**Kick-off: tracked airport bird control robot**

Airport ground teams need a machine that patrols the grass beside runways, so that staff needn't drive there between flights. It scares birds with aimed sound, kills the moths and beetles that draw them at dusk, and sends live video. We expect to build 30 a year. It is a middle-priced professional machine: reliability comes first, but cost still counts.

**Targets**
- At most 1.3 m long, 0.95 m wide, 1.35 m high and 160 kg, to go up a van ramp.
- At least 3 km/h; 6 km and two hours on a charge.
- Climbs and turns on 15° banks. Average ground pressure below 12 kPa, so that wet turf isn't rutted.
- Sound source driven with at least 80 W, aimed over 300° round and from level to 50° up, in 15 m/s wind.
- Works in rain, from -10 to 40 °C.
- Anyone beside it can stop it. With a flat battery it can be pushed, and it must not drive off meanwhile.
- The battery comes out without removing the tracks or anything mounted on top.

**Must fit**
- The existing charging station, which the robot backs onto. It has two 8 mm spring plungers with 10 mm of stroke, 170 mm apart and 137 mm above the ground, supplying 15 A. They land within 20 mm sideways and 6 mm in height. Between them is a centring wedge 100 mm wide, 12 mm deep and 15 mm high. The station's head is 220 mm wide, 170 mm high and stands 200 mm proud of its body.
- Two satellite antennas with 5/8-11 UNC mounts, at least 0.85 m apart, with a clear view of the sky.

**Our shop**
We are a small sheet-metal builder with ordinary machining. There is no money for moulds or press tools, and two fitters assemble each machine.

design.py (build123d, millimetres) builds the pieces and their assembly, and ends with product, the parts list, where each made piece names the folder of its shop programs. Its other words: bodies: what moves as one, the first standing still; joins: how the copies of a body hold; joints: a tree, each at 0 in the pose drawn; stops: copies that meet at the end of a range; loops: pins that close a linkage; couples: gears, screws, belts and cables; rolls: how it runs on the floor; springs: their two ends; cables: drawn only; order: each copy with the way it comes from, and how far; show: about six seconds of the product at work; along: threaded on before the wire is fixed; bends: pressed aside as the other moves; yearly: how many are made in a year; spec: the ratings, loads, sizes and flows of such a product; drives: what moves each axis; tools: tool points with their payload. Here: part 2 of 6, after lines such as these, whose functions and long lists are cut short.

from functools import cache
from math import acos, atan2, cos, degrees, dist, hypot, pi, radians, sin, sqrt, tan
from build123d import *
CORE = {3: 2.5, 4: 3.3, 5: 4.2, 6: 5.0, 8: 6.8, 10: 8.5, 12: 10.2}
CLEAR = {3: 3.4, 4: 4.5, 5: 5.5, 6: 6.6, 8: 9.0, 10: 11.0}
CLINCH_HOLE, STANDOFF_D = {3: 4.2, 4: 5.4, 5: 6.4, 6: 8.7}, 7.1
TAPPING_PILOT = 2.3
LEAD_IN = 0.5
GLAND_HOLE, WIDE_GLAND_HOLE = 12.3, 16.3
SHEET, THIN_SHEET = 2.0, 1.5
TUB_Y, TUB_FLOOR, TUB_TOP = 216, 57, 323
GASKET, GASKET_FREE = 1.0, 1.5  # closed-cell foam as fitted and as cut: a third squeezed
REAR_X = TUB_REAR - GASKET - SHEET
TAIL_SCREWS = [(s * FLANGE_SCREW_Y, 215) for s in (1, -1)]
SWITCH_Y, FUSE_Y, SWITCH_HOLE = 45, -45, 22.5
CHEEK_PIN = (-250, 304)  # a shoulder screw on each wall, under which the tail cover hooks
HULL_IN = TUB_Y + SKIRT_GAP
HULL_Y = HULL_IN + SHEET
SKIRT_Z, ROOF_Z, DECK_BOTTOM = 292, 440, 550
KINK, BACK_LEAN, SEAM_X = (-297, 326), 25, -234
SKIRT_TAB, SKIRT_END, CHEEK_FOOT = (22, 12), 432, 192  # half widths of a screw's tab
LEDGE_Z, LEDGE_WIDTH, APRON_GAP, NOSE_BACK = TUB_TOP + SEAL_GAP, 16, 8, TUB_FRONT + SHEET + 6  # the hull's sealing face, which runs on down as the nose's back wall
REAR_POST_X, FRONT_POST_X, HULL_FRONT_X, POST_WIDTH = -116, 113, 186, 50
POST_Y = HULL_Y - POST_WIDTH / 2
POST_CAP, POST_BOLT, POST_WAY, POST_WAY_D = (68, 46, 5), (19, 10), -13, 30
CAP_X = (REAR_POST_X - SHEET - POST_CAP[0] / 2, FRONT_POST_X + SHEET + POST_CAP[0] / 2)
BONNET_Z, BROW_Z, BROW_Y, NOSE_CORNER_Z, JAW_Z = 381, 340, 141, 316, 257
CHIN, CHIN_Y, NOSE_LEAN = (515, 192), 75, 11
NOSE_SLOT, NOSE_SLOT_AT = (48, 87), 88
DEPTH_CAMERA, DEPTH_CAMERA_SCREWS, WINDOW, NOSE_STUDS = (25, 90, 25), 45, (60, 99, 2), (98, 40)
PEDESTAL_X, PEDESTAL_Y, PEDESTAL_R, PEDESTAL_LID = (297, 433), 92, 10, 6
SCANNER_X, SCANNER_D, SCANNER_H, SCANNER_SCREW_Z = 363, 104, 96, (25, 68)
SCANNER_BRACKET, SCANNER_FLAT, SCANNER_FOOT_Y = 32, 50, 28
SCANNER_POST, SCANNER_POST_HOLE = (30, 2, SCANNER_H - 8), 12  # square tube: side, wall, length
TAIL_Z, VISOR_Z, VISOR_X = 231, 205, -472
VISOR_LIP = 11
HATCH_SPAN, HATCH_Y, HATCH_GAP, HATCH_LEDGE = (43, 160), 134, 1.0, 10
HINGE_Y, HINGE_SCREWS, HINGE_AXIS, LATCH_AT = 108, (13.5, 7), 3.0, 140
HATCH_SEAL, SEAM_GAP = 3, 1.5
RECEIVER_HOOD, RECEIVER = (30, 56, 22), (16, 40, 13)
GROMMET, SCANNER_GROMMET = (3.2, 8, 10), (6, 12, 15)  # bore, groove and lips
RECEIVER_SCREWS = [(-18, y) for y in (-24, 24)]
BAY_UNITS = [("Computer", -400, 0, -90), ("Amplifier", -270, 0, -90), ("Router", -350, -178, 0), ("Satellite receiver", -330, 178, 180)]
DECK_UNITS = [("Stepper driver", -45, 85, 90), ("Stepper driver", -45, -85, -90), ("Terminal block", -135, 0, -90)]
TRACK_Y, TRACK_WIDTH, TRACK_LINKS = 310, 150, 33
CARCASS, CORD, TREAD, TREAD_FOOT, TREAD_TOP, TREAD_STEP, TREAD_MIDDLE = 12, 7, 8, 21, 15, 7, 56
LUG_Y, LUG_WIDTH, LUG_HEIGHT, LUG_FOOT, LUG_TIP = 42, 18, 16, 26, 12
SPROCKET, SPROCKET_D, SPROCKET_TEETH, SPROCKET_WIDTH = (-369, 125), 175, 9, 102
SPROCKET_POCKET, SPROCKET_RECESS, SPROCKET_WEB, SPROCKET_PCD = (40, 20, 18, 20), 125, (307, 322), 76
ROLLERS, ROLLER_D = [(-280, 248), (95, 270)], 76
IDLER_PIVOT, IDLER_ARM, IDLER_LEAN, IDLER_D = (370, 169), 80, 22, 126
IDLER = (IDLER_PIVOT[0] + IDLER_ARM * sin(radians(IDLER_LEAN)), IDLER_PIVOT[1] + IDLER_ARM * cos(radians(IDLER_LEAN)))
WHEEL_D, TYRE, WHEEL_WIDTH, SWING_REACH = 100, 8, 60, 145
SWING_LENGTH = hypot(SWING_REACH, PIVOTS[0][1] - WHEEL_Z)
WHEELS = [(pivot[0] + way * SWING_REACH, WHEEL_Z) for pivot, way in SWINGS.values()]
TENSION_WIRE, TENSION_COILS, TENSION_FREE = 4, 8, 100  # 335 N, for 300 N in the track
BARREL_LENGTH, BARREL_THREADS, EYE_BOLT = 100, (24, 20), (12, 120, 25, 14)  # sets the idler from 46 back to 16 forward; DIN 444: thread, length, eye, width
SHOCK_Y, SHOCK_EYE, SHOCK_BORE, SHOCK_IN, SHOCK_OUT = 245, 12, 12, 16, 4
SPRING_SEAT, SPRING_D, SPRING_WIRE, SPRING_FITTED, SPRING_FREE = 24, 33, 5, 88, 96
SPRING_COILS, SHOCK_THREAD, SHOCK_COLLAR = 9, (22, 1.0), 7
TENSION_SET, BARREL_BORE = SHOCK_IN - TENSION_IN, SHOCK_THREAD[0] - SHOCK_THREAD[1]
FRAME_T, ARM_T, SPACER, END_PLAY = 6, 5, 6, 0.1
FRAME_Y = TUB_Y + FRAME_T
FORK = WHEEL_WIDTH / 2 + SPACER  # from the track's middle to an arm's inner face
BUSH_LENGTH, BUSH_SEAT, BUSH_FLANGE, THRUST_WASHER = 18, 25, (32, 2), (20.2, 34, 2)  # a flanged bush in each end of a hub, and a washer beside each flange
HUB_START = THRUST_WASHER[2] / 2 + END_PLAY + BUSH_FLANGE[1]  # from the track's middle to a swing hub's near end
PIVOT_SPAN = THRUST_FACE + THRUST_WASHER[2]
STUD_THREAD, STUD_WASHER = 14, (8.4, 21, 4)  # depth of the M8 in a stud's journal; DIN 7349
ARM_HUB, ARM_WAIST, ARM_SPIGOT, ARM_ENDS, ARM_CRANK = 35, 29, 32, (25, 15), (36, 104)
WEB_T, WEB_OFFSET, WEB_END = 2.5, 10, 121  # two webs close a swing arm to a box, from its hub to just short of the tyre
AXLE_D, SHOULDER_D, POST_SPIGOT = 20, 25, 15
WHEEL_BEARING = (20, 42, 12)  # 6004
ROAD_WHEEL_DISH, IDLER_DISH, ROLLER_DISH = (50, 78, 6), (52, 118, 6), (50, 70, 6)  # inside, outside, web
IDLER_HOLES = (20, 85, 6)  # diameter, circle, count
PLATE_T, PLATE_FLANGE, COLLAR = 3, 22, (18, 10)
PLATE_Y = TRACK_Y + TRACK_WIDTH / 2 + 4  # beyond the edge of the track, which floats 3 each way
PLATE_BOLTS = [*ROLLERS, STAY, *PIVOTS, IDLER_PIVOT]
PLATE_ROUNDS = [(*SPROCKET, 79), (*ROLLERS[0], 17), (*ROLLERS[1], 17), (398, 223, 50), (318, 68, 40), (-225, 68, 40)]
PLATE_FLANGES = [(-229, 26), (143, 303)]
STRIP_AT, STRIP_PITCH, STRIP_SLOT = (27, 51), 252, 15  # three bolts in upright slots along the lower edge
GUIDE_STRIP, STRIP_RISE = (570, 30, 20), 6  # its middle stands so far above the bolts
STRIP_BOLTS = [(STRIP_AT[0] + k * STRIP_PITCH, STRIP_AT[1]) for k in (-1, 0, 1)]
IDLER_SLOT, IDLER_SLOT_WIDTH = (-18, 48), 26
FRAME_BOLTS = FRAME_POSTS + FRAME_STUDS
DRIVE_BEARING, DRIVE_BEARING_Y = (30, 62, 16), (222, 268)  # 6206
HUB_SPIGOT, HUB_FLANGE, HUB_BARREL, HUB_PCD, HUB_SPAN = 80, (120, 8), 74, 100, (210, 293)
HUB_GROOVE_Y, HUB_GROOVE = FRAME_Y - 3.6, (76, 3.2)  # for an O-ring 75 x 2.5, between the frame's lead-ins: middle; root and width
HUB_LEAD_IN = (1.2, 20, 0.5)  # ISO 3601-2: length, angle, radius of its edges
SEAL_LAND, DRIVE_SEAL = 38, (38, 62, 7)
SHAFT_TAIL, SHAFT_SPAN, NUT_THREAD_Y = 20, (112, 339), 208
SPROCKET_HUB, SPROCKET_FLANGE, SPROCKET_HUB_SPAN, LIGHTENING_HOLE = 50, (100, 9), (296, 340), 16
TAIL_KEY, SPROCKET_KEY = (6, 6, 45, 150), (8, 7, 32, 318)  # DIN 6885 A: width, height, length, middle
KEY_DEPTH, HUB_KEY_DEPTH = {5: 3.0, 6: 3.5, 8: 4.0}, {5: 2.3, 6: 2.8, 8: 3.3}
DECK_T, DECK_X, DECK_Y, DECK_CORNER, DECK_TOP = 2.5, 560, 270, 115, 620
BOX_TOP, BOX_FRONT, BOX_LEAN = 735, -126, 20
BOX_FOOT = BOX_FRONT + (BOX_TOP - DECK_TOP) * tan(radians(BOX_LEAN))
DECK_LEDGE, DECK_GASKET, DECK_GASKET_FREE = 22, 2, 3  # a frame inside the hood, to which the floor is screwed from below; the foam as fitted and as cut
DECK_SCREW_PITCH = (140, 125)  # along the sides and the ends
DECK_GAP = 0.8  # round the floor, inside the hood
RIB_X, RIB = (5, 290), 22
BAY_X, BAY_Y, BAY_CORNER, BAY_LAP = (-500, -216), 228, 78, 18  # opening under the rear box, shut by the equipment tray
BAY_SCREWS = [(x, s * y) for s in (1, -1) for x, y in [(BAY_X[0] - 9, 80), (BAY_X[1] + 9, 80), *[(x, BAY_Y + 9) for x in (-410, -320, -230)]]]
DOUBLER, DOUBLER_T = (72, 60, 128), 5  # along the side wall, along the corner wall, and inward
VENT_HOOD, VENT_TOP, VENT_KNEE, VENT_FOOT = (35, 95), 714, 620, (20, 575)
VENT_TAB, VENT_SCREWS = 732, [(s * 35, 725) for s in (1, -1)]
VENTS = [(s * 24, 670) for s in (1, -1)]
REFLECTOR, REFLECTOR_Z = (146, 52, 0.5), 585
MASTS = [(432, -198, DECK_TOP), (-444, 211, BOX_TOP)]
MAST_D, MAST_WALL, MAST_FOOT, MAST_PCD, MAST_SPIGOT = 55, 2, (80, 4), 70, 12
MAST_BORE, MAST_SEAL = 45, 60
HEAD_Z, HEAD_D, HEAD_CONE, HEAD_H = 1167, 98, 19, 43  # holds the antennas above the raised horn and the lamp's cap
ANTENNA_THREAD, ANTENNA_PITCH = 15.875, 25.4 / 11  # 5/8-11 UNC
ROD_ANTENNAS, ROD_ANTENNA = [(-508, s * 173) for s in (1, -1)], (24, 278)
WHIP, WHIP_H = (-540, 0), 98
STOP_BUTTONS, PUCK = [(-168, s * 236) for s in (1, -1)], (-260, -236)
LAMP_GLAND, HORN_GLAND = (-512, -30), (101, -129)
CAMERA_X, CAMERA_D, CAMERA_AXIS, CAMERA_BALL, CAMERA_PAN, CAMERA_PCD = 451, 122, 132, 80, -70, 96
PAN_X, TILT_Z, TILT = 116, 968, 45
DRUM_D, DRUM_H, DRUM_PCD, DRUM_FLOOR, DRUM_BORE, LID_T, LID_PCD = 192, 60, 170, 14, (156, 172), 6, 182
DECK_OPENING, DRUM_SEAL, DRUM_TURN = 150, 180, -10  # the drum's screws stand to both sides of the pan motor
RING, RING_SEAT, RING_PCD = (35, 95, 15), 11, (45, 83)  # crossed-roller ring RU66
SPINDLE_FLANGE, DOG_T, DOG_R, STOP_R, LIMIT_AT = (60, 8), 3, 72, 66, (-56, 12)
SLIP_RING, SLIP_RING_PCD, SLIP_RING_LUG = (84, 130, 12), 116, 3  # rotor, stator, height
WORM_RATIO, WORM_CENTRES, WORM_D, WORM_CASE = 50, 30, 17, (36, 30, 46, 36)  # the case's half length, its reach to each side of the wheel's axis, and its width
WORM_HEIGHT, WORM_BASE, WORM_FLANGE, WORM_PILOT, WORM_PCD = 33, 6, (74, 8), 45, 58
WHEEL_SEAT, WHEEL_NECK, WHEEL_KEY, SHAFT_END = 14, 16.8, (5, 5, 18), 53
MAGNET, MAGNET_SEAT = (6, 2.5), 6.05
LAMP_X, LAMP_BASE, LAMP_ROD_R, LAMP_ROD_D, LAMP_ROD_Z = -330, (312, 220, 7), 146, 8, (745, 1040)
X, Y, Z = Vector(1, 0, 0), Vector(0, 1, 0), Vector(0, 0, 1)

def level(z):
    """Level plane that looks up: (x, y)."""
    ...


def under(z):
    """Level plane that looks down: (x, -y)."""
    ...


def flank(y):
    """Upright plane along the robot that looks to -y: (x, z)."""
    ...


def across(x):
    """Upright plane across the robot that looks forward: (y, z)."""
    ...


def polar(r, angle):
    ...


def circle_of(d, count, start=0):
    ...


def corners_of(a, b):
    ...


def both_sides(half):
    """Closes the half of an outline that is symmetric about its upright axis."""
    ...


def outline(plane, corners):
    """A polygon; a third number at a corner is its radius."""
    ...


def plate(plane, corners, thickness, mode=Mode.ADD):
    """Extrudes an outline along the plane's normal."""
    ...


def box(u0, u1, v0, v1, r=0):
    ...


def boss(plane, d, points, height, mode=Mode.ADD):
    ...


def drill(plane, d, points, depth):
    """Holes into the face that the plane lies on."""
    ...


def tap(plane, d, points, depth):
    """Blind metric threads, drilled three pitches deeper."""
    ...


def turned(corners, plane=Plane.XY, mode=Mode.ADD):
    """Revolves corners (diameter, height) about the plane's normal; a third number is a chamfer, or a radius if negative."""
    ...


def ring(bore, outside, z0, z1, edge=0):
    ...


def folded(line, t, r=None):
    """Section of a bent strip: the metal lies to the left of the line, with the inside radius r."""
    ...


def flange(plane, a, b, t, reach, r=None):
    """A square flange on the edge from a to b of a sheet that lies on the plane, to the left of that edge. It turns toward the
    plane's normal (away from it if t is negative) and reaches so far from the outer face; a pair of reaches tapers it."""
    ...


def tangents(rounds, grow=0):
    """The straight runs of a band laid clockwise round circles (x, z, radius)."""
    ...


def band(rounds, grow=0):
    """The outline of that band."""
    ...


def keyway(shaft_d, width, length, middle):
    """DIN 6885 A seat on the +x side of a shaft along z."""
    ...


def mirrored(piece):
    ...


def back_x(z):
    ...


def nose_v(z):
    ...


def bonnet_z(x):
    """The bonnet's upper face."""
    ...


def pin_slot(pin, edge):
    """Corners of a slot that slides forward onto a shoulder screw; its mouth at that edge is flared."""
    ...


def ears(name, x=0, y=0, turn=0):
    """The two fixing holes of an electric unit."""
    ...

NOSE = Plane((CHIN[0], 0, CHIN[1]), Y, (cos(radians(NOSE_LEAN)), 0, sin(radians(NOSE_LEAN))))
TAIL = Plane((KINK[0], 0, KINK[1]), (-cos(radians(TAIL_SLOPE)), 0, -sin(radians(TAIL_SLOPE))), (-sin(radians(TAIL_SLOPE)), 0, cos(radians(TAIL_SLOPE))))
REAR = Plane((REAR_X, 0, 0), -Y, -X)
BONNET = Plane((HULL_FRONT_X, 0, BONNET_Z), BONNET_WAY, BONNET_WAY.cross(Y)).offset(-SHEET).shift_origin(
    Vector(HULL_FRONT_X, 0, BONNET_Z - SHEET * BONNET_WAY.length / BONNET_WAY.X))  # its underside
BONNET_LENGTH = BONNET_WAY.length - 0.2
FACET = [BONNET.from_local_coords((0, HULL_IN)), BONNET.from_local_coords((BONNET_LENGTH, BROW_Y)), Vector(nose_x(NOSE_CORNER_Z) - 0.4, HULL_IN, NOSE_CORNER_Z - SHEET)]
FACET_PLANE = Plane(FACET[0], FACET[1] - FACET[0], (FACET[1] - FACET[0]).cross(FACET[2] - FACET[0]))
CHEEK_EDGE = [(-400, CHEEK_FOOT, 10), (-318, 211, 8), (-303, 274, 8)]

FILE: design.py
@cache
def make_hull_front():
    inner = HULL_Y - POST_WIDTH
    with BuildPart() as part:
        plate(across(HULL_FRONT_X), both_sides([(HULL_IN, BONNET_Z - 10), (HULL_IN, DECK_BOTTOM), (inner, DECK_BOTTOM), (inner, ROOF_Z, 1)]), -SHEET)
    return part.part


@cache
def make_hull_roof():
    with BuildPart() as part:
        plate(level(ROOF_Z), box(back_x(ROOF_Z) + SHEET / cos(radians(BACK_LEAN)), HULL_FRONT_X - SHEET, -HULL_IN, HULL_IN), -SHEET)
        drill(level(ROOF_Z), POST_WAY_D, [(x + POST_WAY, s * POST_Y) for x in CAP_X for s in (1, -1)], SHEET)
    return part.part


@cache
def make_front_post():
    inner, height = HULL_Y - POST_WIDTH, DECK_BOTTOM - ROOF_Z
    with BuildPart() as part:
        plate(level(-height / 2), folded([(FRONT_POST_X, HULL_IN), (FRONT_POST_X, inner), (HULL_FRONT_X - SHEET, inner)], SHEET), height)
    return part.part


@cache
def make_rear_post_left():
    wall, edge = flank(HULL_Y - POST_WIDTH), REAR_POST_X - 2 * SHEET
    inside = lambda z: back_x(z) + SHEET / cos(radians(BACK_LEAN))
    with BuildPart() as part:
        plate(wall, [(inside(ROOF_Z), ROOF_Z), (edge, ROOF_Z), (edge, DECK_BOTTOM), (inside(DECK_BOTTOM), DECK_BOTTOM)], -SHEET)
        flange(wall, (edge, ROOF_Z), (edge, DECK_BOTTOM), -SHEET, POST_WIDTH - SHEET)
    return part.part


@cache
def make_rear_post_right():
    return mirrored(make_rear_post_left())


@cache
def make_post_cap():
    length, width, t = POST_CAP
    with BuildPart() as part:
        plate(Plane.XY, box(-length / 2, length / 2, -width / 2, width / 2, 3), -t)
        drill(Plane.XY, POST_WAY_D, [(POST_WAY, 0)], t)
        drill(Plane.XY, CLINCH_HOLE[6], [(POST_BOLT[0], s * POST_BOLT[1]) for s in (1, -1)], t)
    return part.part


@cache
def make_bonnet():
    with BuildPart() as part:
        plate(BONNET, [(0, -HULL_IN), (BONNET_LENGTH, -BROW_Y), (BONNET_LENGTH, BROW_Y), (0, HULL_IN)], SHEET)
        drill(BONNET.offset(SHEET), POST_WAY_D, [(SCANNER_X - HULL_FRONT_X, 0)], SHEET)
    return part.part


@cache
def make_bonnet_facet():
    with BuildPart() as part:
        plate(level(-SHEET / 2), [(*tuple(FACET_PLANE.to_local_coords(p))[:2], 0.5) for p in FACET], SHEET)
    return part.part


@cache
def make_nose():
    bend = 2 * SHEET
    chin, jaw = Vector(CHIN_Y, bend), Vector(HULL_Y, nose_v(JAW_Z) + bend)
    way = (jaw - chin).normalized()
    a, b = chin + way, jaw - way * 4.5
    back = lambda p: (NOSE.from_local_coords(p).X - NOSE_BACK - SHEET) / cos(radians(NOSE_LEAN)) + 0.3  # to the back wall; the reliefs between the flanges are welded shut
    with BuildPart() as part:
        plate(NOSE, both_sides([(chin.X, chin.Y), (jaw.X, jaw.Y), (HULL_Y, nose_v(NOSE_CORNER_Z)), (BROW_Y, nose_v(BROW_Z))]), -SHEET)
        flange(NOSE, (1 - CHIN_Y, bend), (CHIN_Y - 1, bend), -SHEET, back(chin))
        flange(NOSE, (a.X, a.Y), (b.X, b.Y), -SHEET, (back(a), back(b)))
        flange(NOSE, (-b.X, b.Y), (-a.X, a.Y), -SHEET, (back(b), back(a)))
        plate(NOSE, box(-NOSE_SLOT[0] / 2, NOSE_SLOT[0] / 2, NOSE_SLOT_AT - NOSE_SLOT[1] / 2, NOSE_SLOT_AT + NOSE_SLOT[1] / 2, 2), -SHEET, Mode.SUBTRACT)
        drill(NOSE, 3, [(u, NOSE_SLOT_AT + v) for u, v in corners_of(*NOSE_STUDS)], SHEET)
    return part.part


@cache
def make_nose_window():
    with BuildPart() as part:
        plate(Plane.XY, box(-WINDOW[0] / 2, WINDOW[0] / 2, -WINDOW[1] / 2, WINDOW[1] / 2, 3), WINDOW[2])
    return part.part


@cache
def make_depth_camera_bracket():
    depth, side = DEPTH_CAMERA[2] + WINDOW[2] + 1, WINDOW[0] / 2 + 4
    with BuildPart() as part:
        plate(flank(32), folded([(-side - 22, 0), (-side, 0), (-side, depth), (side, depth), (side, 0), (side + 22, 0)], SHEET), 64)
        drill(level(SHEET), CLEAR[3] + 0.6, corners_of(*NOSE_STUDS), SHEET)
        drill(level(depth + SHEET), CLEAR[3], [(0, s * DEPTH_CAMERA_SCREWS / 2) for s in (1, -1)], SHEET)
    return part.part


@cache
def make_pedestal_wall():
    (rear, front), top, bend = PEDESTAL_X, ROOF_Z - PEDESTAL_LID, PEDESTAL_X[1] - PEDESTAL_R
    with BuildPart() as part:
        plate(level(top), folded([(rear + SHEET, -PEDESTAL_Y), (front, -PEDESTAL_Y), (front, PEDESTAL_Y), (rear + SHEET, PEDESTAL_Y)], SHEET, PEDESTAL_R - SHEET), BROW_Z - top)
        plate(flank(HULL_Y), [(rear, bonnet_z(rear)), (bend, bonnet_z(bend)), (front, bonnet_z(bend)), (front, BROW_Z), (rear, BROW_Z)], 2 * HULL_Y, Mode.SUBTRACT)
    return part.part


@cache
def make_pedestal_back():
    rear = PEDESTAL_X[0]
    with BuildPart() as part:
        plate(across(rear), box(-PEDESTAL_Y, PEDESTAL_Y, bonnet_z(rear), ROOF_Z - PEDESTAL_LID), SHEET)
    return part.part


@cache
def make_pedestal_lid():
    rear, front = PEDESTAL_X
    with BuildPart() as part:
        plate(level(ROOF_Z), [(rear, -PEDESTAL_Y, 1), (front, -PEDESTAL_Y, PEDESTAL_R), (front, PEDESTAL_Y, PEDESTAL_R), (rear, PEDESTAL_Y, 1)], -PEDESTAL_LID)
        drill(level(ROOF_Z), SCANNER_GROMMET[1], [(SCANNER_X, 0)], PEDESTAL_LID)
        drill(level(ROOF_Z), CLINCH_HOLE[5], [(SCANNER_X, s * SCANNER_FOOT_Y) for s in (1, -1)], PEDESTAL_LID)
    return part.part


@cache
def make_scanner_post():  # stiffens a leg of the bracket; the scanner's screws lie at the bottom of its holes
    side, wall, length = SCANNER_POST
    with BuildPart() as part:
        for half, r, mode in ((side / 2, 2 * wall, Mode.ADD), (side / 2 - wall, wall, Mode.SUBTRACT)):
            plate(Plane.XY, box(-half, half, -half, half, r), length, mode)
        drill(flank(-side / 2), SCANNER_POST_HOLE, [(0, z) for z in SCANNER_SCREW_Z], side)
    return part.part


@cache
def make_scanner_bracket():
    side, top = SCANNER_FLAT + DECK_T, SCANNER_POST[2]
    with BuildPart() as part:
        plate(across(-SCANNER_BRACKET / 2), folded([(-side, top), (-side, 0), (side, 0), (side, top)], DECK_T), SCANNER_BRACKET)
        drill(level(DECK_T), 16, [(0, 0)], DECK_T)
        drill(level(DECK_T), CLEAR[5], [(0, s * SCANNER_FOOT_Y) for s in (1, -1)], DECK_T)
        drill(flank(-side), CLEAR[5], [(0, z) for z in SCANNER_SCREW_Z], 2 * side)
    return part.part


@cache
def make_tail_cover():
    start = TAIL.from_local_coords((SEAM_GAP, 0))
    with BuildPart() as part:
        plate(flank(HULL_IN), folded([(start.X, start.Z), (REAR_X, TAIL_Z), (REAR_X, VISOR_Z), (VISOR_X, VISOR_Z), (VISOR_X, VISOR_Z - VISOR_LIP)], SHEET), 2 * HULL_IN)
        plate(TAIL, box(*HATCH_SPAN, -HATCH_Y, HATCH_Y, 3), -SHEET, Mode.SUBTRACT)
        drill(TAIL, CLINCH_HOLE[3], [(HATCH_SPAN[0] + HATCH_GAP / 2 - HINGE_SCREWS[0], s * HINGE_Y + v) for s in (1, -1) for v in (HINGE_SCREWS[1], -HINGE_SCREWS[1])], SHEET)
        drill(level(VISOR_Z), CLEAR[3], [(REAR_X + x, y) for x, y in RECEIVER_SCREWS], SHEET)
        drill(REAR, GROMMET[1], [(0, VISOR_Z + RECEIVER_HOOD[2] / 2 + 2)], SHEET)
        drill(REAR, CLEAR[5], TAIL_SCREWS, SHEET)
    return part.part


@cache
def make_tail_cheek():
    with BuildPart() as part:
        plate(flank(SHEET / 2), [(REAR_X, CHEEK_FOOT, 2), *CHEEK_EDGE, (SEAM_X - 1, SKIRT_Z, 2), (SEAM_X - 1, KINK[1], 2), KINK, (REAR_X, TAIL_Z, 2 * SHEET)], SHEET)
        plate(flank(SHEET / 2), pin_slot(CHEEK_PIN, SEAM_X - 1), SHEET, Mode.SUBTRACT)
    return part.part


@cache
def make_hatch_frame():
    return hatch_ring(8, 0, SHEET)


@cache
def make_hatch_ledge():
    return hatch_ring(6, -HATCH_LEDGE, SHEET)


@cache
def make_hatch_seal():
    return hatch_ring(-1.5, 0.5 - HATCH_LEDGE, HATCH_SEAL)


def hatch_ring(outside, inside, t):
    """A ring whose edges lie so far beyond the hatch's opening."""
    top, foot = HATCH_SPAN
    with BuildPart() as part:
        for grow, mode in ((outside, Mode.ADD), (inside, Mode.SUBTRACT)):
            plate(Plane.XY, box(top - grow, foot + grow, -HATCH_Y - grow, HATCH_Y + grow, 3), t, mode)
    return part.part


@cache
def make_hatch():
    top, foot = HATCH_SPAN
    with BuildPart() as part:
        plate(Plane.XY, box(top + HATCH_GAP, foot - HATCH_GAP, HATCH_GAP - HATCH_Y, HATCH_Y - HATCH_GAP, 2), -SHEET)
        drill(Plane.XY, CLINCH_HOLE[3], [(top + HATCH_GAP / 2 + HINGE_SCREWS[0], s * HINGE_Y + v) for s in (1, -1) for v in (HINGE_SCREWS[1], -HINGE_SCREWS[1])], SHEET)
        drill(Plane.XY, GLAND_HOLE, [(LATCH_AT, 0)], SHEET)
    return part.part


@cache
def make_receiver_hood():
    (depth, width, height), (eye_d, eye_w, eye_h) = RECEIVER_HOOD, RECEIVER
    middle = height / 2 + 2
    with BuildPart() as part:
        plate(flank(width / 2), [(0, 0, 2.5), (0, height + 1), (-depth, height, 1), (-depth, 0)], width)
        plate(across(-depth), box(-eye_w / 2 - 0.2, eye_w / 2 + 0.2, middle - eye_h / 2 - 0.2, middle + eye_h / 2 + 0.2), eye_d + 2, Mode.SUBTRACT)
        drill(across(0), GROMMET[2] + 1, [(0, middle)], depth)
        drill(under(0), TAPPING_PILOT, RECEIVER_SCREWS, 9)
    return part.part


# ================================================================ running gear; turned pieces have z pointing outboard
TRACK_ROUNDS = [(*SPROCKET, SPROCKET_D / 2), *[(*p, ROLLER_D / 2) for p in ROLLERS], (*IDLER, IDLER_D / 2), *[(*p, WHEEL_D / 2) for p in (WHEELS[-1], WHEELS[0])]]


def track_stations(count, shift=0):
    """Evenly spaced along the track's cords from the back of the sprocket: the point on the inner face, and the way out there in degrees."""
    runs, stretches = tangents(TRACK_ROUNDS, CORD), []
    facing = [degrees(atan2((b - a).Y, (b - a).X)) + 90 for a, b in runs]
    for k, ((x, z, r), (a, b)) in enumerate(zip(TRACK_ROUNDS, runs)):
        wrap = (facing[k - 1] - facing[k]) % 360
        stretches.append((radians(wrap) * (r + CORD), Vector(x, z), Vector(x, z), r, facing[k - 1], wrap))
        stretches.append(((b - a).length, a, b, -CORD, facing[k], 0))
    length, stations = sum(s[0] for s in stretches), []
    start = radians((facing[-1] - 180) % 360) * (SPROCKET_D / 2 + CORD) + shift
    for n in range(count):
        left = (start + n * length / count) % length
        for span, a, b, r, angle, wrap in stretches:
            if left <= span:
                out = angle - wrap * left / span
                stations.append((a + (b - a) * (left / span) + Vector(*polar(r, out)), out))
                break
            left -= span
    return stations


@cache
def make_track():
    def blocks(stations, foot, tip, root, end):
        with BuildSketch() as row:
            with Locations(*[Location(p, (0, 0, out)) for p, out in stations]):
                Polygon(*sorted([(root, -foot / 2), (end, -tip / 2)]), *sorted([(end, tip / 2), (root, foot / 2)], reverse=True), align=None)
        return row.sketch

    half, middle = TRACK_WIDTH / 2, TREAD_MIDDLE / 2
    bars = [blocks(track_stations(2 * TRACK_LINKS, shift), TREAD_FOOT, TREAD_TOP, CARCASS - 2, CARCASS + TREAD) for shift in (0, TREAD_STEP)]
    lugs = blocks(track_stations(TRACK_LINKS), LUG_FOOT + 3, LUG_TIP, 3, -LUG_HEIGHT)
    with BuildPart() as part:
        extrude(flank(half) * (band(TRACK_ROUNDS, CARCASS) - band(TRACK_ROUNDS)), TRACK_WIDTH, -Y)
        extrude(flank(middle) * bars[1], TREAD_MIDDLE, -Y)
        for s in (1, -1):
            extrude(flank(s * middle) * bars[0], half - middle, Y * s)
            extrude(flank(s * LUG_Y + LUG_WIDTH / 2) * lugs, LUG_WIDTH, -Y)
    return part.part


def frame_blank():
    face = flank(-FRAME_T / 2)
    with BuildPart(mode=Mode.PRIVATE) as part:
        plate(face, [(-431, 63, 30), (-300, 63, 30), (-230, 150, 30), (392, 150, 18), (392, 188, 18), (350, 220, 18), (160, 220, 10), (112, 288, 14), (76, 288, 14), (50, 220, 10),
                     (-235, 220, 10), (-264, 266, 12), (-296, 266, 12), (-312, 200, 10), (-431, 178, 30)], -FRAME_T)
        for rear, front in ((-215, -110), (-50, -10), (45, 140), (210, 310)):
            plate(face, box(rear, front, 170, 200, 10), -FRAME_T, Mode.SUBTRACT)
        drill(face, HUB_SPIGOT, [SPROCKET], FRAME_T)
        drill(face, CLEAR[8], [(SPROCKET[0] + x, SPROCKET[1] + z) for x, z in circle_of(HUB_PCD, 4, 45)], FRAME_T)
        drill(face, POST_SPIGOT, FRAME_BOLTS, FRAME_T)
    return part.part


@cache
def make_track_frame():  # serves left and right, so the hub's seat has a lead-in for the O-ring in each face
    (length, angle, edge), half = HUB_LEAD_IN, FRAME_T / 2
    mouth = HUB_SPIGOT + 2 * length * tan(radians(angle))
    with BuildPart() as part:
        add(frame_blank())
        for s in (1, -1):
            turned([(0, 0), (HUB_SPIGOT, 0), (HUB_SPIGOT, half - length, -edge), (mouth, half, -edge), (mouth + 2, half), (mouth + 2, half + 1), (0, half + 1)],
                   Plane((SPROCKET[0], 0, SPROCKET[1]), X, Y * s), Mode.SUBTRACT)
    return part.part


@cache
def make_side_plate_left():
    face = flank(PLATE_Y + PLATE_T)
    with BuildPart() as part:
        extrude(face * band(PLATE_ROUNDS), PLATE_T, -Y)
        for (a, b), span in zip(tangents(PLATE_ROUNDS)[1:3], PLATE_FLANGES):
            flange(face, *[(x, a.Y + (x - a.X) * (b - a).Y / (b - a).X) for x in span[::-1]], PLATE_T, PLATE_FLANGE, 4)
        with BuildSketch(face) as slot:
            with BuildLine(mode=Mode.PRIVATE) as path:
                CenterArc(IDLER_PIVOT, IDLER_ARM, 90 - IDLER_SLOT[1], IDLER_SLOT[1] - IDLER_SLOT[0])
            SlotArc(path.line.edge(), IDLER_SLOT_WIDTH)
        extrude(slot.sketch, PLATE_T, -Y, mode=Mode.SUBTRACT)
        drill(flank(PLATE_Y), CLEAR[10], PLATE_BOLTS, PLATE_T)
        with BuildSketch(face) as slots:
            with Locations(*[(x, z + STRIP_SLOT / 2) for x, z in STRIP_BOLTS]):
                SlotCenterToCenter(STRIP_SLOT, CLEAR[8], rotation=90)
        extrude(slots.sketch, PLATE_T, -Y, mode=Mode.SUBTRACT)
    return part.part

@cache
def make_guide_strip():  # a slide rail with ramped ends, 7 above the track at full bump, for when a kerb lifts it between the wheels
    length, height, t = GUIDE_STRIP
    with BuildPart() as part:
        plate(flank(t / 2), both_sides([((length - height) / 2, -height / 2), ((length + height) / 2, height / 2)]), t)
        drill(flank(-t / 2), 8, [(x - STRIP_AT[0], -STRIP_RISE) for x, _ in STRIP_BOLTS], t)
    return part.part


@cache
def make_side_plate_right():
    return mirrored(make_side_plate_left())


def post(shoulder, d):
    """A post from the track frame to the side plate, with a shoulder that ends at that y."""
    with BuildPart() as part:
        turned([(0, TUB_Y + 0.5), (POST_SPIGOT - 0.04, TUB_Y + 0.5, LEAD_IN), (POST_SPIGOT - 0.04, FRAME_Y), (SHOULDER_D, FRAME_Y, LEAD_IN), (SHOULDER_D, shoulder, LEAD_IN),
                (d, shoulder), (d, PLATE_Y, 1), (0, PLATE_Y)])
        tap(under(TUB_Y + 0.5), 10, [(0, 0)], 24)
        tap(level(PLATE_Y), 10, [(0, 0)], 24)
    return part.part


@cache
def make_pivot_post():
    return post(TRACK_Y - PIVOT_SPAN, AXLE_D - 0.2)


@cache
def make_roller_post():
    return post(TRACK_Y - WHEEL_WIDTH / 2, AXLE_D)


def sleeve(length, outside=SHOULDER_D, bore=AXLE_D + 0.2):
    with BuildPart() as part:
        turned(ring(bore, outside, 0, length, 0.4))
    return part.part


@cache
def make_pivot_sleeve():
    return sleeve(PLATE_Y - TRACK_Y - PIVOT_SPAN)


@cache
def make_long_sleeve():
    return sleeve(PLATE_Y - TRACK_Y - THRUST_WASHER[2] / 2)


@cache
def make_roller_sleeve():
    return sleeve(PLATE_Y - TRACK_Y - WHEEL_WIDTH / 2)


@cache
def make_distance_tube():
    return sleeve(WHEEL_WIDTH - 2 * WHEEL_BEARING[2])


@cache
def make_wheel_spacer():
    return sleeve(SPACER)


@cache
def make_bolt_collar():
    return sleeve(COLLAR[1], COLLAR[0], 10.5)


def eye_stud(width):
    """A stud on the track frame for an eye of that width; an M8 screw draws a thick washer, or the stay, onto the journal's whole end."""
    seat, end = SHOCK_Y - width / 2 - 0.2, SHOCK_Y + width / 2 + 0.2
    with BuildPart() as part:
        turned([(0, TUB_Y + 0.5), (POST_SPIGOT - 0.04, TUB_Y + 0.5, LEAD_IN), (POST_SPIGOT - 0.04, FRAME_Y), (SHOULDER_D, FRAME_Y, LEAD_IN), (SHOULDER_D, seat - 3, LEAD_IN), (18, seat - 3), (18, seat),
                (SHOCK_BORE - 0.06, seat), (SHOCK_BORE - 0.06, end, 0.2), (0, end)])
        drill(level(end), CORE[8], [(0, 0)], end - TUB_Y)
        drill(level(end), 8, [(0, 0)], STUD_THREAD)
        tap(under(TUB_Y + 0.5), 10, [(0, 0)], 15)
    return part.part


@cache
def make_shock_stud():
    return eye_stud(SHOCK_EYE)


@cache
def make_tension_stud():
    return eye_stud(EYE_BOLT[3])


def barrel_blank():
    nut, d = BARREL_THREADS[0], SPRING_D + 1
    with BuildPart(mode=Mode.PRIVATE) as part:
        turned([(CORE[12], 0), (d - 6, 0, 1), (d - 6, BARREL_LENGTH - 8), (d, BARREL_LENGTH - 5), (d, BARREL_LENGTH, LEAD_IN), (BARREL_BORE, BARREL_LENGTH), (BARREL_BORE, nut), (CORE[12], nut)])
    return part.part


@cache
def make_tension_barrel():  # turned on its eye bolt with a hook spanner, and locked by a nut
    nut, socket = BARREL_THREADS
    with BuildPart() as part:
        add(barrel_blank())
        drill(under(0), EYE_BOLT[0], [(0, 0)], nut)
        drill(level(BARREL_LENGTH), SHOCK_THREAD[0], [(0, 0)], socket + 2)
        for x, y in circle_of(SPRING_D - 5, 4):
            drill(Plane((x, y, nut / 2), Z, (x, y, 0)), 5, [(0, 0)], 4)
    return part.part


@cache
def make_stay():
    start = SHOCK_Y + SHOCK_EYE / 2 + 0.2
    with BuildPart() as part:
        turned([(0, start), (AXLE_D, start, LEAD_IN), (AXLE_D, PLATE_Y, LEAD_IN), (0, PLATE_Y)])
        tap(under(start), 8, [(0, 0)], 22)
        tap(level(PLATE_Y), 10, [(0, 0)], 24)
    return part.part


@cache
def make_shock_pin():
    shoulder = TRACK_Y - FORK - ARM_T - SHOCK_Y - SHOCK_EYE / 2 - 0.2
    end = shoulder + SHOCK_EYE + 0.4
    with BuildPart() as part:
        turned([(8.4, 0), (18, 0, LEAD_IN), (18, shoulder, LEAD_IN), (SHOCK_BORE - 0.06, shoulder), (SHOCK_BORE - 0.06, end, 0.3), (8.4, end)])
    return part.part


@cache
def make_idler_guide():
    length = PLATE_Y + PLATE_T - TRACK_Y - FORK - ARM_T
    with BuildPart() as part:
        turned([(8.4, 0), (AXLE_D, 0, LEAD_IN), (AXLE_D, length, LEAD_IN), (13.5, length), (13.5, length - 8), (8.4, length - 8)])
    return part.part


def crank_section(length, crank):
    """A cranked plate seen on edge: its outer face from the pivot to the axle, then its inner face back."""
    (root, tip), (start, end), half = ARM_ENDS, ARM_CRANK, ARM_T / 2
    return folded([(-root, -half), (start, -half), (end, -half - crank), (length + tip, -half - crank)], ARM_T, 8)


def arm_plate(length, crank=0):
    """One side of a welded fork, along x from its pivot; a cranked one steps so far to -y on its way to the axle."""
    (root, tip), half = ARM_ENDS, ARM_T / 2
    with BuildPart() as part:
        extrude(flank(half) * band([(0, 0, root), (length, 0, tip)]), ARM_T + crank, -Y)
        if crank:
            plate(level(-root), crank_section(length, crank), 2 * root, Mode.INTERSECT)
        drill(flank(-half), ARM_SPIGOT + 0.2, [(0, 0)], ARM_T)
        drill(flank(-half - crank), 8.2, [(length, 0)], ARM_T)
    return part.part


@cache
def make_swing_plate():
    return arm_plate(SWING_LENGTH)


@cache
def make_cranked_plate():
    return arm_plate(SWING_LENGTH, FORK + ARM_T + HUB_START)


@cache
def make_swing_web():  # y = 0 in the track's middle
    bends = [(x, y + HUB_START + ARM_T / 2, r) for x, y, r in crank_section(SWING_LENGTH, FORK + ARM_T + HUB_START)[5:7]]
    root = sqrt((ARM_HUB / 2) ** 2 - WEB_OFFSET ** 2)
    with BuildPart() as part:
        plate(level(-WEB_T / 2), [(root, FORK), (WEB_END, FORK), (WEB_END, -FORK), *bends, (root, HUB_START + ARM_T)], WEB_T)
    return part.part


@cache
def make_idler_arm():
    return arm_plate(IDLER_ARM)


def arm_hub(length):
    with BuildPart(mode=Mode.PRIVATE) as part:
        turned([(BUSH_SEAT, 0, LEAD_IN), (ARM_SPIGOT, 0, LEAD_IN), (ARM_SPIGOT, ARM_T), (ARM_HUB, ARM_T), (ARM_HUB, length - ARM_T), (ARM_SPIGOT, length - ARM_T),
                (ARM_SPIGOT, length, LEAD_IN), (BUSH_SEAT, length, LEAD_IN)])
    return part.part


@cache
def make_swing_hub():
    return arm_hub(FORK + ARM_T - HUB_START)


@cache
def make_idler_hub():  # waisted to clear the idler's rim
    middle, half = FORK + ARM_T, WHEEL_WIDTH / 2 + 2
    with BuildPart() as part:
        add(arm_hub(2 * middle))
        turned(ring(ARM_WAIST, ARM_HUB + 1, middle - half, middle + half), mode=Mode.SUBTRACT)
    return part.part


@cache
def make_pivot_bush():  # runs dry on a hard-anodised post, so that nothing rusts or wants grease; its flange takes the arm's side thrust
    (d, t), seat = BUSH_FLANGE, BUSH_SEAT + 0.08
    with BuildPart() as part:
        turned([(AXLE_D, -t, 0.4), (d, -t, 0.4), (d, 0), (seat, 0), (seat, BUSH_LENGTH, LEAD_IN), (AXLE_D, BUSH_LENGTH, 0.4)])
    return part.part


@cache
def make_thrust_washer():
    bore, outside, t = THRUST_WASHER
    with BuildPart() as part:
        turned(ring(bore, outside, 0, t))
    return part.part


@cache
def make_wheel_axle():
    shoulder = WHEEL_WIDTH / 2 - WHEEL_BEARING[2]
    with BuildPart() as part:
        turned([(0, -FORK), (AXLE_D, -FORK, LEAD_IN), (AXLE_D, -shoulder), (SHOULDER_D - 1, -shoulder), (SHOULDER_D - 1, shoulder), (AXLE_D, shoulder), (AXLE_D, FORK, LEAD_IN), (0, FORK)])
        tap(level(FORK), 8, [(0, 0)], 20)
        tap(under(-FORK), 8, [(0, 0)], 20)
    return part.part


def wheel_blank(d, edge):
    """An aluminium wheel with two P7 seats for 6004 C3 bearings, which stay tight when warm; the clamped bearings shut it in between its shoulders."""
    end, seat, shoulder = WHEEL_WIDTH / 2, WHEEL_BEARING[1] - 0.03, WHEEL_WIDTH / 2 - WHEEL_BEARING[2]
    with BuildPart(mode=Mode.PRIVATE) as part:
        turned([(seat, -end, LEAD_IN), (d, -end, edge), (d, end, edge), (seat, end, LEAD_IN), (seat, shoulder), (seat - 5, shoulder), (seat - 5, -shoulder), (seat, -shoulder)])
    return part.part


def dished(inner, outer, web):
    """Hollows both faces of a wheel between its hub and its rim."""
    for s in (1, -1):
        turned(ring(inner, outer, s * WHEEL_WIDTH / 2, s * web / 2), mode=Mode.SUBTRACT)


@cache
def make_road_wheel():
    with BuildPart() as part:
        add(wheel_blank(WHEEL_D - 2 * TYRE, 1))
        dished(*ROAD_WHEEL_DISH)
    return part.part


@cache
def make_tyre():
    with BuildPart() as part:
        turned(ring(WHEEL_D - 2 * TYRE, WHEEL_D, 1 - WHEEL_WIDTH / 2, WHEEL_WIDTH / 2 - 1))
    return part.part


@cache
def make_idler():
    web = IDLER_DISH[2]
    with BuildPart() as part:
        add(wheel_blank(IDLER_D, 1))
        dished(*IDLER_DISH)
        drill(level(web / 2), IDLER_HOLES[0], circle_of(*IDLER_HOLES[1:]), web)
    return part.part


@cache
def make_top_roller():
    with BuildPart() as part:
        add(wheel_blank(ROLLER_D, 1))
        dished(*ROLLER_DISH)
    return part.part


@cache
def make_spring_collar():
    return sleeve(SHOCK_COLLAR, SPRING_D + 1, SHOCK_THREAD[0])


@cache
def make_shock_spring():
    with BuildPart() as part:
        turned(ring(SPRING_D - 2 * SPRING_WIRE, SPRING_D, 0, SPRING_FITTED))
    return part.part


@cache
def make_tension_spring():
    with BuildPart() as part:
        turned(ring(SPRING_D - 2 * TENSION_WIRE, SPRING_D, 0, SPRING_FITTED - TENSION_SET))
    return part.part


# ================================================================ track drive
@cache
def make_drive_hub():
    (start, end), (inner, outer), (_, race, width) = HUB_SPAN, DRIVE_BEARING_Y, DRIVE_BEARING
    face, spigot, seat = FRAME_Y + HUB_FLANGE[1], HUB_SPIGOT - 0.06, race - 0.02  # seats N7
    groove, near, far = HUB_GROOVE[0], HUB_GROOVE_Y - HUB_GROOVE[1] / 2, HUB_GROOVE_Y + HUB_GROOVE[1] / 2
    with BuildPart() as part:
        turned([(seat, start, 1), (spigot, start, 1), (spigot, near), (groove, near), (groove, far), (spigot, far), (spigot, FRAME_Y), (HUB_FLANGE[0], FRAME_Y, LEAD_IN),
                (HUB_FLANGE[0], face, LEAD_IN), (HUB_BARREL, face, -2), (HUB_BARREL, end, 1), (seat, end, 1), (seat, outer), (race - 7, outer), (race - 7, inner + width), (seat, inner + width)])
        drill(level(face), CLEAR[8], circle_of(HUB_PCD, 4, 45), HUB_FLANGE[1])
    return part.part


@cache
def make_drive_shaft():
    (start, end), d, collar, relief = SHAFT_SPAN, DRIVE_BEARING[0], DRIVE_BEARING_Y[1] + DRIVE_BEARING[2], DRIVE_BEARING_Y[0]
    with BuildPart() as part:
        turned([(0, start), (SHAFT_TAIL - 0.02, start, 1), (SHAFT_TAIL - 0.02, NUT_THREAD_Y, -2), (d, NUT_THREAD_Y, 1.2), (d, relief - 1.5), (d - 2.4, relief - 1.5), (d - 2.4, relief + 1.5), (d, relief + 1.5),
                (d, collar), (SEAL_LAND, collar, 1), (SEAL_LAND, SPROCKET_HUB_SPAN[0], LEAD_IN), (d - 0.02, SPROCKET_HUB_SPAN[0]), (d - 0.02, end, 1), (0, end)])
        keyway(SHAFT_TAIL, TAIL_KEY[0], *TAIL_KEY[2:])
        keyway(d, SPROCKET_KEY[0], *SPROCKET_KEY[2:])
        tap(level(end), 10, [(0, 0)], 20)
    return part.part


@cache
def make_shaft_sleeve():
    return sleeve(DRIVE_BEARING_Y[1] - DRIVE_BEARING_Y[0] - DRIVE_BEARING[2], SEAL_LAND - 1, DRIVE_BEARING[0] + 0.2)


def sprocket_pocket(past=0):
    """The pocket for one of the track's lugs, drawn on so far past the rim."""
    (mouth, root, depth, _), r = SPROCKET_POCKET, SPROCKET_D / 2
    half = mouth / 2 + past * (mouth - root) / 2 / depth
    return outline(Plane.XY, [(-r - past, -half), (depth - r, -root / 2, 6), (depth - r, root / 2, 6), (-r - past, half)])


@cache
def make_sprocket():
    (inner, outer), pocket, width, near, far = SPROCKET_WEB, sprocket_pocket(), SPROCKET_POCKET[3], TRACK_Y - SPROCKET_WIDTH / 2, TRACK_Y + SPROCKET_WIDTH / 2
    with BuildPart() as part:
        turned([(SPROCKET_RECESS, near, 1), (SPROCKET_D, near), (SPROCKET_D, far), (SPROCKET_RECESS, far, 1), (SPROCKET_RECESS, outer, -3), (SPROCKET_HUB, outer, 1),
                (SPROCKET_HUB, inner), (SPROCKET_RECESS, inner, -3)])
        with BuildSketch() as pockets:
            with PolarLocations(0, SPROCKET_TEETH):
                add(pocket)
        extrude(level(near) * pockets.sketch, width, Z, mode=Mode.SUBTRACT)
        extrude(level(far) * pockets.sketch, width, -Z, mode=Mode.SUBTRACT)
        drill(level(outer), CLEAR[8], circle_of(SPROCKET_PCD, 6, 30), outer - inner)
    return part.part


@cache
def make_sprocket_hub():
    (start, end), (flange_d, t), face, d = SPROCKET_HUB_SPAN, SPROCKET_FLANGE, SPROCKET_WEB[1], DRIVE_BEARING[0]
    with BuildPart() as part:
        turned([(d, start, LEAD_IN), (SPROCKET_HUB - 0.1, start, 1), (SPROCKET_HUB - 0.1, face), (flange_d, face, LEAD_IN), (flange_d, face + t, LEAD_IN), (SPROCKET_HUB, face + t, -2), (SPROCKET_HUB, end, 1), (d, end, LEAD_IN)])
        plate(level(start), box(0, d / 2 + HUB_KEY_DEPTH[SPROCKET_KEY[0]], -SPROCKET_KEY[0] / 2, SPROCKET_KEY[0] / 2), end - start, Mode.SUBTRACT)
        drill(level(face + t), 8, circle_of(SPROCKET_PCD, 6, 30), t)
        drill(level(face + t), LIGHTENING_HOLE, circle_of(SPROCKET_PCD, 6), t)
    return part.part


@cache
def make_end_washer():
    return sleeve(6, 42, 10.5)


# ================================================================ deck
DECK_PLAN = [(DECK_X, DECK_Y - DECK_CORNER), (DECK_X - DECK_CORNER, DECK_Y), (DECK_CORNER - DECK_X, DECK_Y), (-DECK_X, DECK_Y - DECK_CORNER)]  # its left corners
DECK_STEP = [(DECK_X, DECK_TOP), (BOX_FOOT, DECK_TOP), (BOX_FRONT, BOX_TOP), (-DECK_X, BOX_TOP)]
POST_BOLTS = [(x + POST_BOLT[0], s * POST_Y + k * POST_BOLT[1]) for x in CAP_X for s in (1, -1) for k in (1, -1)]
LAMP_RODS = circle_of(2 * LAMP_ROD_R, 4)


def bay_plan(grow):
    rear, front, side, corner = BAY_X[0] - grow, BAY_X[1] + grow, BAY_Y + grow, BAY_CORNER + grow / 2
    left = [(front, side, 8), (rear + corner, side, 8), (rear, side - corner, 8)]
    return left + [(x, -y, r) for x, y, r in left[::-1]]


def deck_plan(inset):
    """The deck's eight corners, so far inside the hood's walls."""
    x, y, corner = DECK_X - DECK_T - inset, DECK_Y - DECK_T - inset, DECK_CORNER - (DECK_T + inset) * (1 - tan(pi / 8))
    return both_sides([(x - corner, -y, 3), (x, corner - y, 3), (x, y - corner, 3), (x - corner, y, 3)])


def deck_screws():
    """Along the middle of the ledge: seven on each side, three at each end, and one in each corner."""
    (x, v, _), (u, y, _) = deck_plan(DECK_LEDGE / 2)[2:4]
    return ([(k * DECK_SCREW_PITCH[0], s * y) for s in (1, -1) for k in range(-3, 4)] + [(s * x, k * DECK_SCREW_PITCH[1]) for s in (1, -1) for k in (-1, 0, 1)]
            + corners_of(x + u, y + v))


@cache
def make_deck_floor():
    floor, top = level(DECK_BOTTOM), level(DECK_BOTTOM + DECK_T)
    with BuildPart() as part:
        plate(floor, deck_plan(DECK_GAP), DECK_T)
        drill(top, CLEAR[5], deck_screws(), DECK_T)
        drill(top, CLEAR[6] + 0.4, POST_BOLTS, DECK_T)
        drill(top, POST_WAY_D, [(u + POST_WAY, s * POST_Y) for u in CAP_X for s in (1, -1)], DECK_T)
        drill(top, CLINCH_HOLE[4], [p for unit in DECK_UNITS for p in ears(*unit)], DECK_T)
        plate(floor, bay_plan(0), DECK_T, Mode.SUBTRACT)
        drill(top, CLINCH_HOLE[5], BAY_SCREWS, DECK_T)
    return part.part


def deck_ring(margin, t, hole):
    with BuildPart() as part:
        plate(Plane.XY, deck_plan(margin), t)
        plate(Plane.XY, deck_plan(DECK_LEDGE - margin), t, Mode.SUBTRACT)
        drill(level(t), hole, deck_screws(), t)
    return part.part


@cache
def make_deck_ledge():  # welded all round inside the hood; its standoffs stand on the floor and set the gasket's squeeze
    return deck_ring(0, SHEET, STANDOFF_D)


@cache
def make_deck_gasket():
    return deck_ring(2, DECK_GASKET_FREE, STANDOFF_D + 0.4)


@cache
def make_equipment_tray():  # comes down with its units, and leaves a way for the hand to the plugs and fuses in the deck
    with BuildPart() as part:
        plate(Plane.XY, bay_plan(BAY_LAP), -DECK_T)
        drill(Plane.XY, CLEAR[5], BAY_SCREWS, DECK_T)
        drill(Plane.XY, CLINCH_HOLE[4], [p for unit in BAY_UNITS for p in ears(*unit)], DECK_T)
    return part.part


@cache
def make_tray_gasket():
    with BuildPart() as part:
        plate(Plane.XY, bay_plan(BAY_LAP - 1), GASKET_FREE)
        plate(Plane.XY, bay_plan(1), GASKET_FREE, Mode.SUBTRACT)
        drill(level(GASKET_FREE), CLINCH_HOLE[5], BAY_SCREWS, GASKET_FREE)
    return part.part


def mast_doubler(mast):
    """Lies under a mast's foot, in the corner of two walls."""
    (side, corner, depth), s = DOUBLER, 1 if mast[0] > 0 else -1
    x, y = DECK_X - DECK_CORNER - DECK_T * tan(pi / 8), DECK_Y - DECK_T
    plan = [(x - side, y, 2), (x, y, 3), (x + corner, y - corner, 2), (x + 2 * corner - depth, y - depth, 10), (x - side, y - depth, 10)]
    with BuildPart() as part:
        plate(Plane.XY, [(s * u - mast[0], -s * v - mast[1], r) for u, v, r in plan], -DOUBLER_T)
        drill(Plane.XY, MAST_BORE, [(0, 0)], DOUBLER_T)
        drill(Plane.XY, CLINCH_HOLE[4], circle_of(MAST_PCD, 4), DOUBLER_T)
    return part.part


@cache
def make_front_doubler():
    return mast_doubler(MASTS[0])


@cache
def make_rear_doubler():
    return mast_doubler(MASTS[1])


@cache
def make_deck_wall_left():
    step = folded(DECK_STEP, DECK_T)[len(DECK_STEP):]  # the underside of the deck top
    with BuildPart() as part:
        plate(level(DECK_BOTTOM), folded([(DECK_X, 0), *DECK_PLAN, (-DECK_X, 0)], DECK_T), BOX_TOP - DECK_BOTTOM)
        plate(flank(DECK_Y), [*step, (DECK_X, BOX_TOP), (-DECK_X, BOX_TOP)], DECK_Y, Mode.SUBTRACT)
        drill(across(DECK_T - DECK_X), GLAND_HOLE, VENTS[:1], DECK_T)
        drill(across(DECK_T - DECK_X), CLINCH_HOLE[4], VENT_SCREWS[:1], DECK_T)
    return part.part


@cache
def make_deck_wall_right():
    return mirrored(make_deck_wall_left())


@cache
def make_deck_top():
    plan = [(x, y, 2 * DECK_T) for x, y in DECK_PLAN]
    low, high = level(DECK_TOP), level(BOX_TOP)
    with BuildPart() as part:
        plate(flank(DECK_Y), folded(DECK_STEP, DECK_T), 2 * DECK_Y)
        plate(level(DECK_BOTTOM), plan + [(x, -y, r) for x, y, r in plan[::-1]], BOX_TOP, Mode.INTERSECT)
        for x, y, z in MASTS:
            drill(level(z), MAST_BORE, [(x, y)], DECK_T)
            drill(level(z), CLEAR[4], [(x + u, y + v) for u, v in circle_of(MAST_PCD, 4)], DECK_T)
        drill(low, DECK_OPENING, [(PAN_X, 0)], DECK_T)
        drill(low, CLEAR[6], [(PAN_X + u, v) for u, v in circle_of(DRUM_PCD, 6, DRUM_TURN)], DECK_T)
        drill(low, 45, [(CAMERA_X, 0)], DECK_T)  # passes the camera's plug
        drill(low, CLEAR[5], [(CAMERA_X + u, v) for u, v in circle_of(CAMERA_PCD, 4, 45)], DECK_T)
        drill(low, WIDE_GLAND_HOLE, [HORN_GLAND], DECK_T)
        drill(high, CLEAR[5], [(LAMP_X + u, v) for u, v in LAMP_RODS], DECK_T)
        drill(high, WIDE_GLAND_HOLE, ROD_ANTENNAS + [PUCK], DECK_T)
        drill(high, GLAND_HOLE, [LAMP_GLAND, WHIP], DECK_T)
        drill(high, SWITCH_HOLE, STOP_BUTTONS, DECK_T)
    return part.part


@cache
def make_deck_rib():
    length = 2 * (DECK_Y - DECK_T - 8)
    with BuildPart() as part:
        plate(flank(length / 2), folded([(RIB, 0), (0, 0), (0, -RIB)], DECK_T), length)
    return part.part


VENT_LINE = [(0, VENT_TOP), (-VENT_HOOD[0], VENT_TOP), (-VENT_HOOD[0], VENT_KNEE), (-VENT_FOOT[0], VENT_FOOT[1])]


@cache
def make_vent_hood():
    width = VENT_HOOD[1] - 2 * DECK_T
    with BuildPart() as part:
        plate(flank(width / 2), folded([(-DECK_T, VENT_TAB), (-DECK_T, VENT_TOP), *VENT_LINE[1:]], DECK_T), width)
        drill(across(0), CLEAR[4], VENT_SCREWS, DECK_T)
    return part.part


@cache
def make_vent_cheek():
    with BuildPart() as part:
        plate(flank(DECK_T / 2), [*folded(VENT_LINE, DECK_T)[:len(VENT_LINE)], (0, VENT_FOOT[1] - 12)], DECK_T)
    return part.part


@cache
def make_reflector():
    length, height, t = REFLECTOR
    with BuildPart() as part:
        plate(Plane.XY, box(-length / 2, length / 2, -height / 2, height / 2, 1), t)
    return part.part


@cache
def make_mast_foot():
    (d, t), spigot = MAST_FOOT, MAST_D - 2 * MAST_WALL - 0.2
    with BuildPart() as part:
        turned([(MAST_BORE, GASKET), (MAST_SEAL, GASKET), (MAST_SEAL, 0), (d, 0), (d, t, LEAD_IN), (spigot, t), (spigot, t + MAST_SPIGOT, 1), (MAST_BORE, t + MAST_SPIGOT)])
        drill(level(t), CLEAR[4], circle_of(MAST_PCD, 4), t)
    return part.part


def mast_tube(foot_z):
    with BuildPart() as part:
        turned(ring(MAST_D - 2 * MAST_WALL, MAST_D, 0, HEAD_Z - foot_z - MAST_FOOT[1]))
    return part.part


@cache
def make_front_mast():
    return mast_tube(MASTS[0][2])


@cache
def make_rear_mast():
    return mast_tube(MASTS[1][2])


@cache
def make_mast_head():
    spigot, relief = MAST_D - 2 * MAST_WALL - 0.2, ANTENNA_THREAD - 3.2
    with BuildPart() as part:
        turned([(MAST_BORE, -MAST_SPIGOT), (spigot, -MAST_SPIGOT, 1), (spigot, 0), (MAST_D + 1, 0), (HEAD_D, HEAD_CONE, -3), (HEAD_D, HEAD_H, -2), (relief, HEAD_H), (relief, HEAD_H + 4), (ANTENNA_THREAD, HEAD_H + 4),
                (ANTENNA_THREAD, HEAD_H + 15, 1.5), (7, HEAD_H + 15), (7, HEAD_H - 6), (MAST_BORE, HEAD_H - 6)])
    return part.part


# ================================================================ horn head: pan
DRUM_RING_Z = RING_SEAT + RING[2]  # top of the crossed-roller ring; these pieces have z = 0 on the deck
DOG_Z = DRUM_RING_Z + SPINDLE_FLANGE[1]
DRUM_ELBOW, ELBOW_SEAT = (150, 42), (22, 1)  # angle and height of the socket; the flat that its O-ring seals on, and its depth
LIMIT_WAY = (LIMIT_AT[0], -34)  # for the limit sensors' lead
SLIP_RING_Z = DRUM_H - LID_T - 2 - SLIP_RING[2]


@cache
def make_pan_drum():
    (low, high), top, step = DRUM_BORE, DRUM_H - LID_T, DRUM_FLOOR + 8
    radial = Plane((*polar(DRUM_D / 2, DRUM_ELBOW[0]), DRUM_ELBOW[1]), Z, (*polar(1, DRUM_ELBOW[0]), 0))
    with BuildPart() as part:
        turned([(22, -5), (WORM_PILOT - 0.06, -5, LEAD_IN), (WORM_PILOT - 0.06, 0), (DRUM_SEAL, 0), (DRUM_SEAL, GASKET), (DRUM_D, GASKET, 0.3), (DRUM_D, top), (high, top, LEAD_IN), (high, step), (low, step), (low, DRUM_FLOOR),
                (RING[1] + 0.04, DRUM_FLOOR, LEAD_IN), (RING[1] + 0.04, RING_SEAT), (70, RING_SEAT), (70, RING_SEAT - 2), (22, RING_SEAT - 2)])
        tap(under(0), 6, circle_of(DRUM_PCD, 6, -DRUM_TURN), 12)
        tap(level(top), 4, circle_of(LID_PCD, 6), 9)
        drill(level(RING_SEAT), 4, circle_of(RING_PCD[1], 8, 22.5), RING_SEAT)
        drill(level(RING_SEAT), CLEAR[5], circle_of(WORM_PCD, 4, 45), RING_SEAT)
        drill(level(RING_SEAT - 2), 9.5, circle_of(WORM_PCD, 4, 45), 4)
        drill(level(DRUM_FLOOR), 4, [(-STOP_R, 0)] + [(LIMIT_AT[0], s * LIMIT_AT[1]) for s in (1, -1)], DRUM_FLOOR)
        drill(level(DRUM_FLOOR), 7, [LIMIT_WAY], DRUM_FLOOR)
        drill(radial, ELBOW_SEAT[0], [(0, 0)], ELBOW_SEAT[1])
        drill(radial, 16, [(0, 0)], 12)
    return part.part


@cache
def make_drum_lid():
    top, spigot = DRUM_H - LID_T, DRUM_BORE[1] - 0.1
    with BuildPart() as part:
        turned([(SPINDLE_FLANGE[0] + 2, top - 2), (spigot, top - 2, LEAD_IN), (spigot, top), (DRUM_D, top), (DRUM_D, DRUM_H, -2), (SPINDLE_FLANGE[0] + 2, DRUM_H, LEAD_IN)])
        drill(level(DRUM_H), CLEAR[4], circle_of(LID_PCD, 6), LID_T)
        drill(level(DRUM_H), 8, circle_of(LID_PCD, 6), 2.5)
        tap(under(top - 2), 3, circle_of(SLIP_RING_PCD, 3), 5)
    return part.part


def gasket_ring(inside, outside):
    with BuildPart() as part:
        turned(ring(inside, outside, 0, GASKET_FREE))
    return part.part


@cache
def make_drum_gasket():
    return gasket_ring(DRUM_SEAL + 0.5, DRUM_D - 0.5)


@cache
def make_mast_gasket():
    return gasket_ring(MAST_BORE + 1, MAST_SEAL - 0.5)


def wheel_seat():
    """Corners of a non-magnetic shaft's end that passes through a gearbox and carries an encoder magnet; z = 0 on the face that the gearbox lies on."""
    shoulder = WORM_CASE[3] / 2 + 0.5 - WORM_HEIGHT
    return [(0, MAGNET[1] - SHAFT_END), (MAGNET_SEAT, MAGNET[1] - SHAFT_END), (MAGNET_SEAT, -SHAFT_END), (WHEEL_SEAT - 0.02, -SHAFT_END, LEAD_IN), (WHEEL_SEAT - 0.02, shoulder), (WHEEL_NECK, shoulder, 0.3)]


WHEEL_KEY_Z = -WORM_HEIGHT


@cache
def make_pan_spindle():
    d = SPINDLE_FLANGE[0]
    with BuildPart() as part:
        turned([*wheel_seat(), (WHEEL_NECK, RING_SEAT), (RING[0] - 0.02, RING_SEAT, 1), (RING[0] - 0.02, DRUM_RING_Z), (d, DRUM_RING_Z, LEAD_IN), (d, DOG_Z, LEAD_IN), (19.96, DOG_Z), (19.96, DOG_Z + 8, LEAD_IN), (0, DOG_Z + 8)])
        keyway(WHEEL_SEAT, WHEEL_KEY[0], WHEEL_KEY[2], WHEEL_KEY_Z)
        drill(level(DOG_Z), CLEAR[4], circle_of(RING_PCD[0], 8, 22.5), SPINDLE_FLANGE[1])
    return part.part


@cache
def make_limit_dog():
    with BuildPart() as part:
        boss(Plane.XY, SPINDLE_FLANGE[0], [(0, 0)], DOG_T)
        plate(Plane.XY, [(20, -9), (DOG_R - 14, -3), (DOG_R, -3, 1), (DOG_R, 3, 1), (DOG_R - 14, 3), (20, 9)], DOG_T)
        drill(level(DOG_T), 20.2, [(0, 0)], DOG_T)
        drill(level(DOG_T), CLEAR[4], circle_of(RING_PCD[0], 8, 22.5), DOG_T)
    return part.part
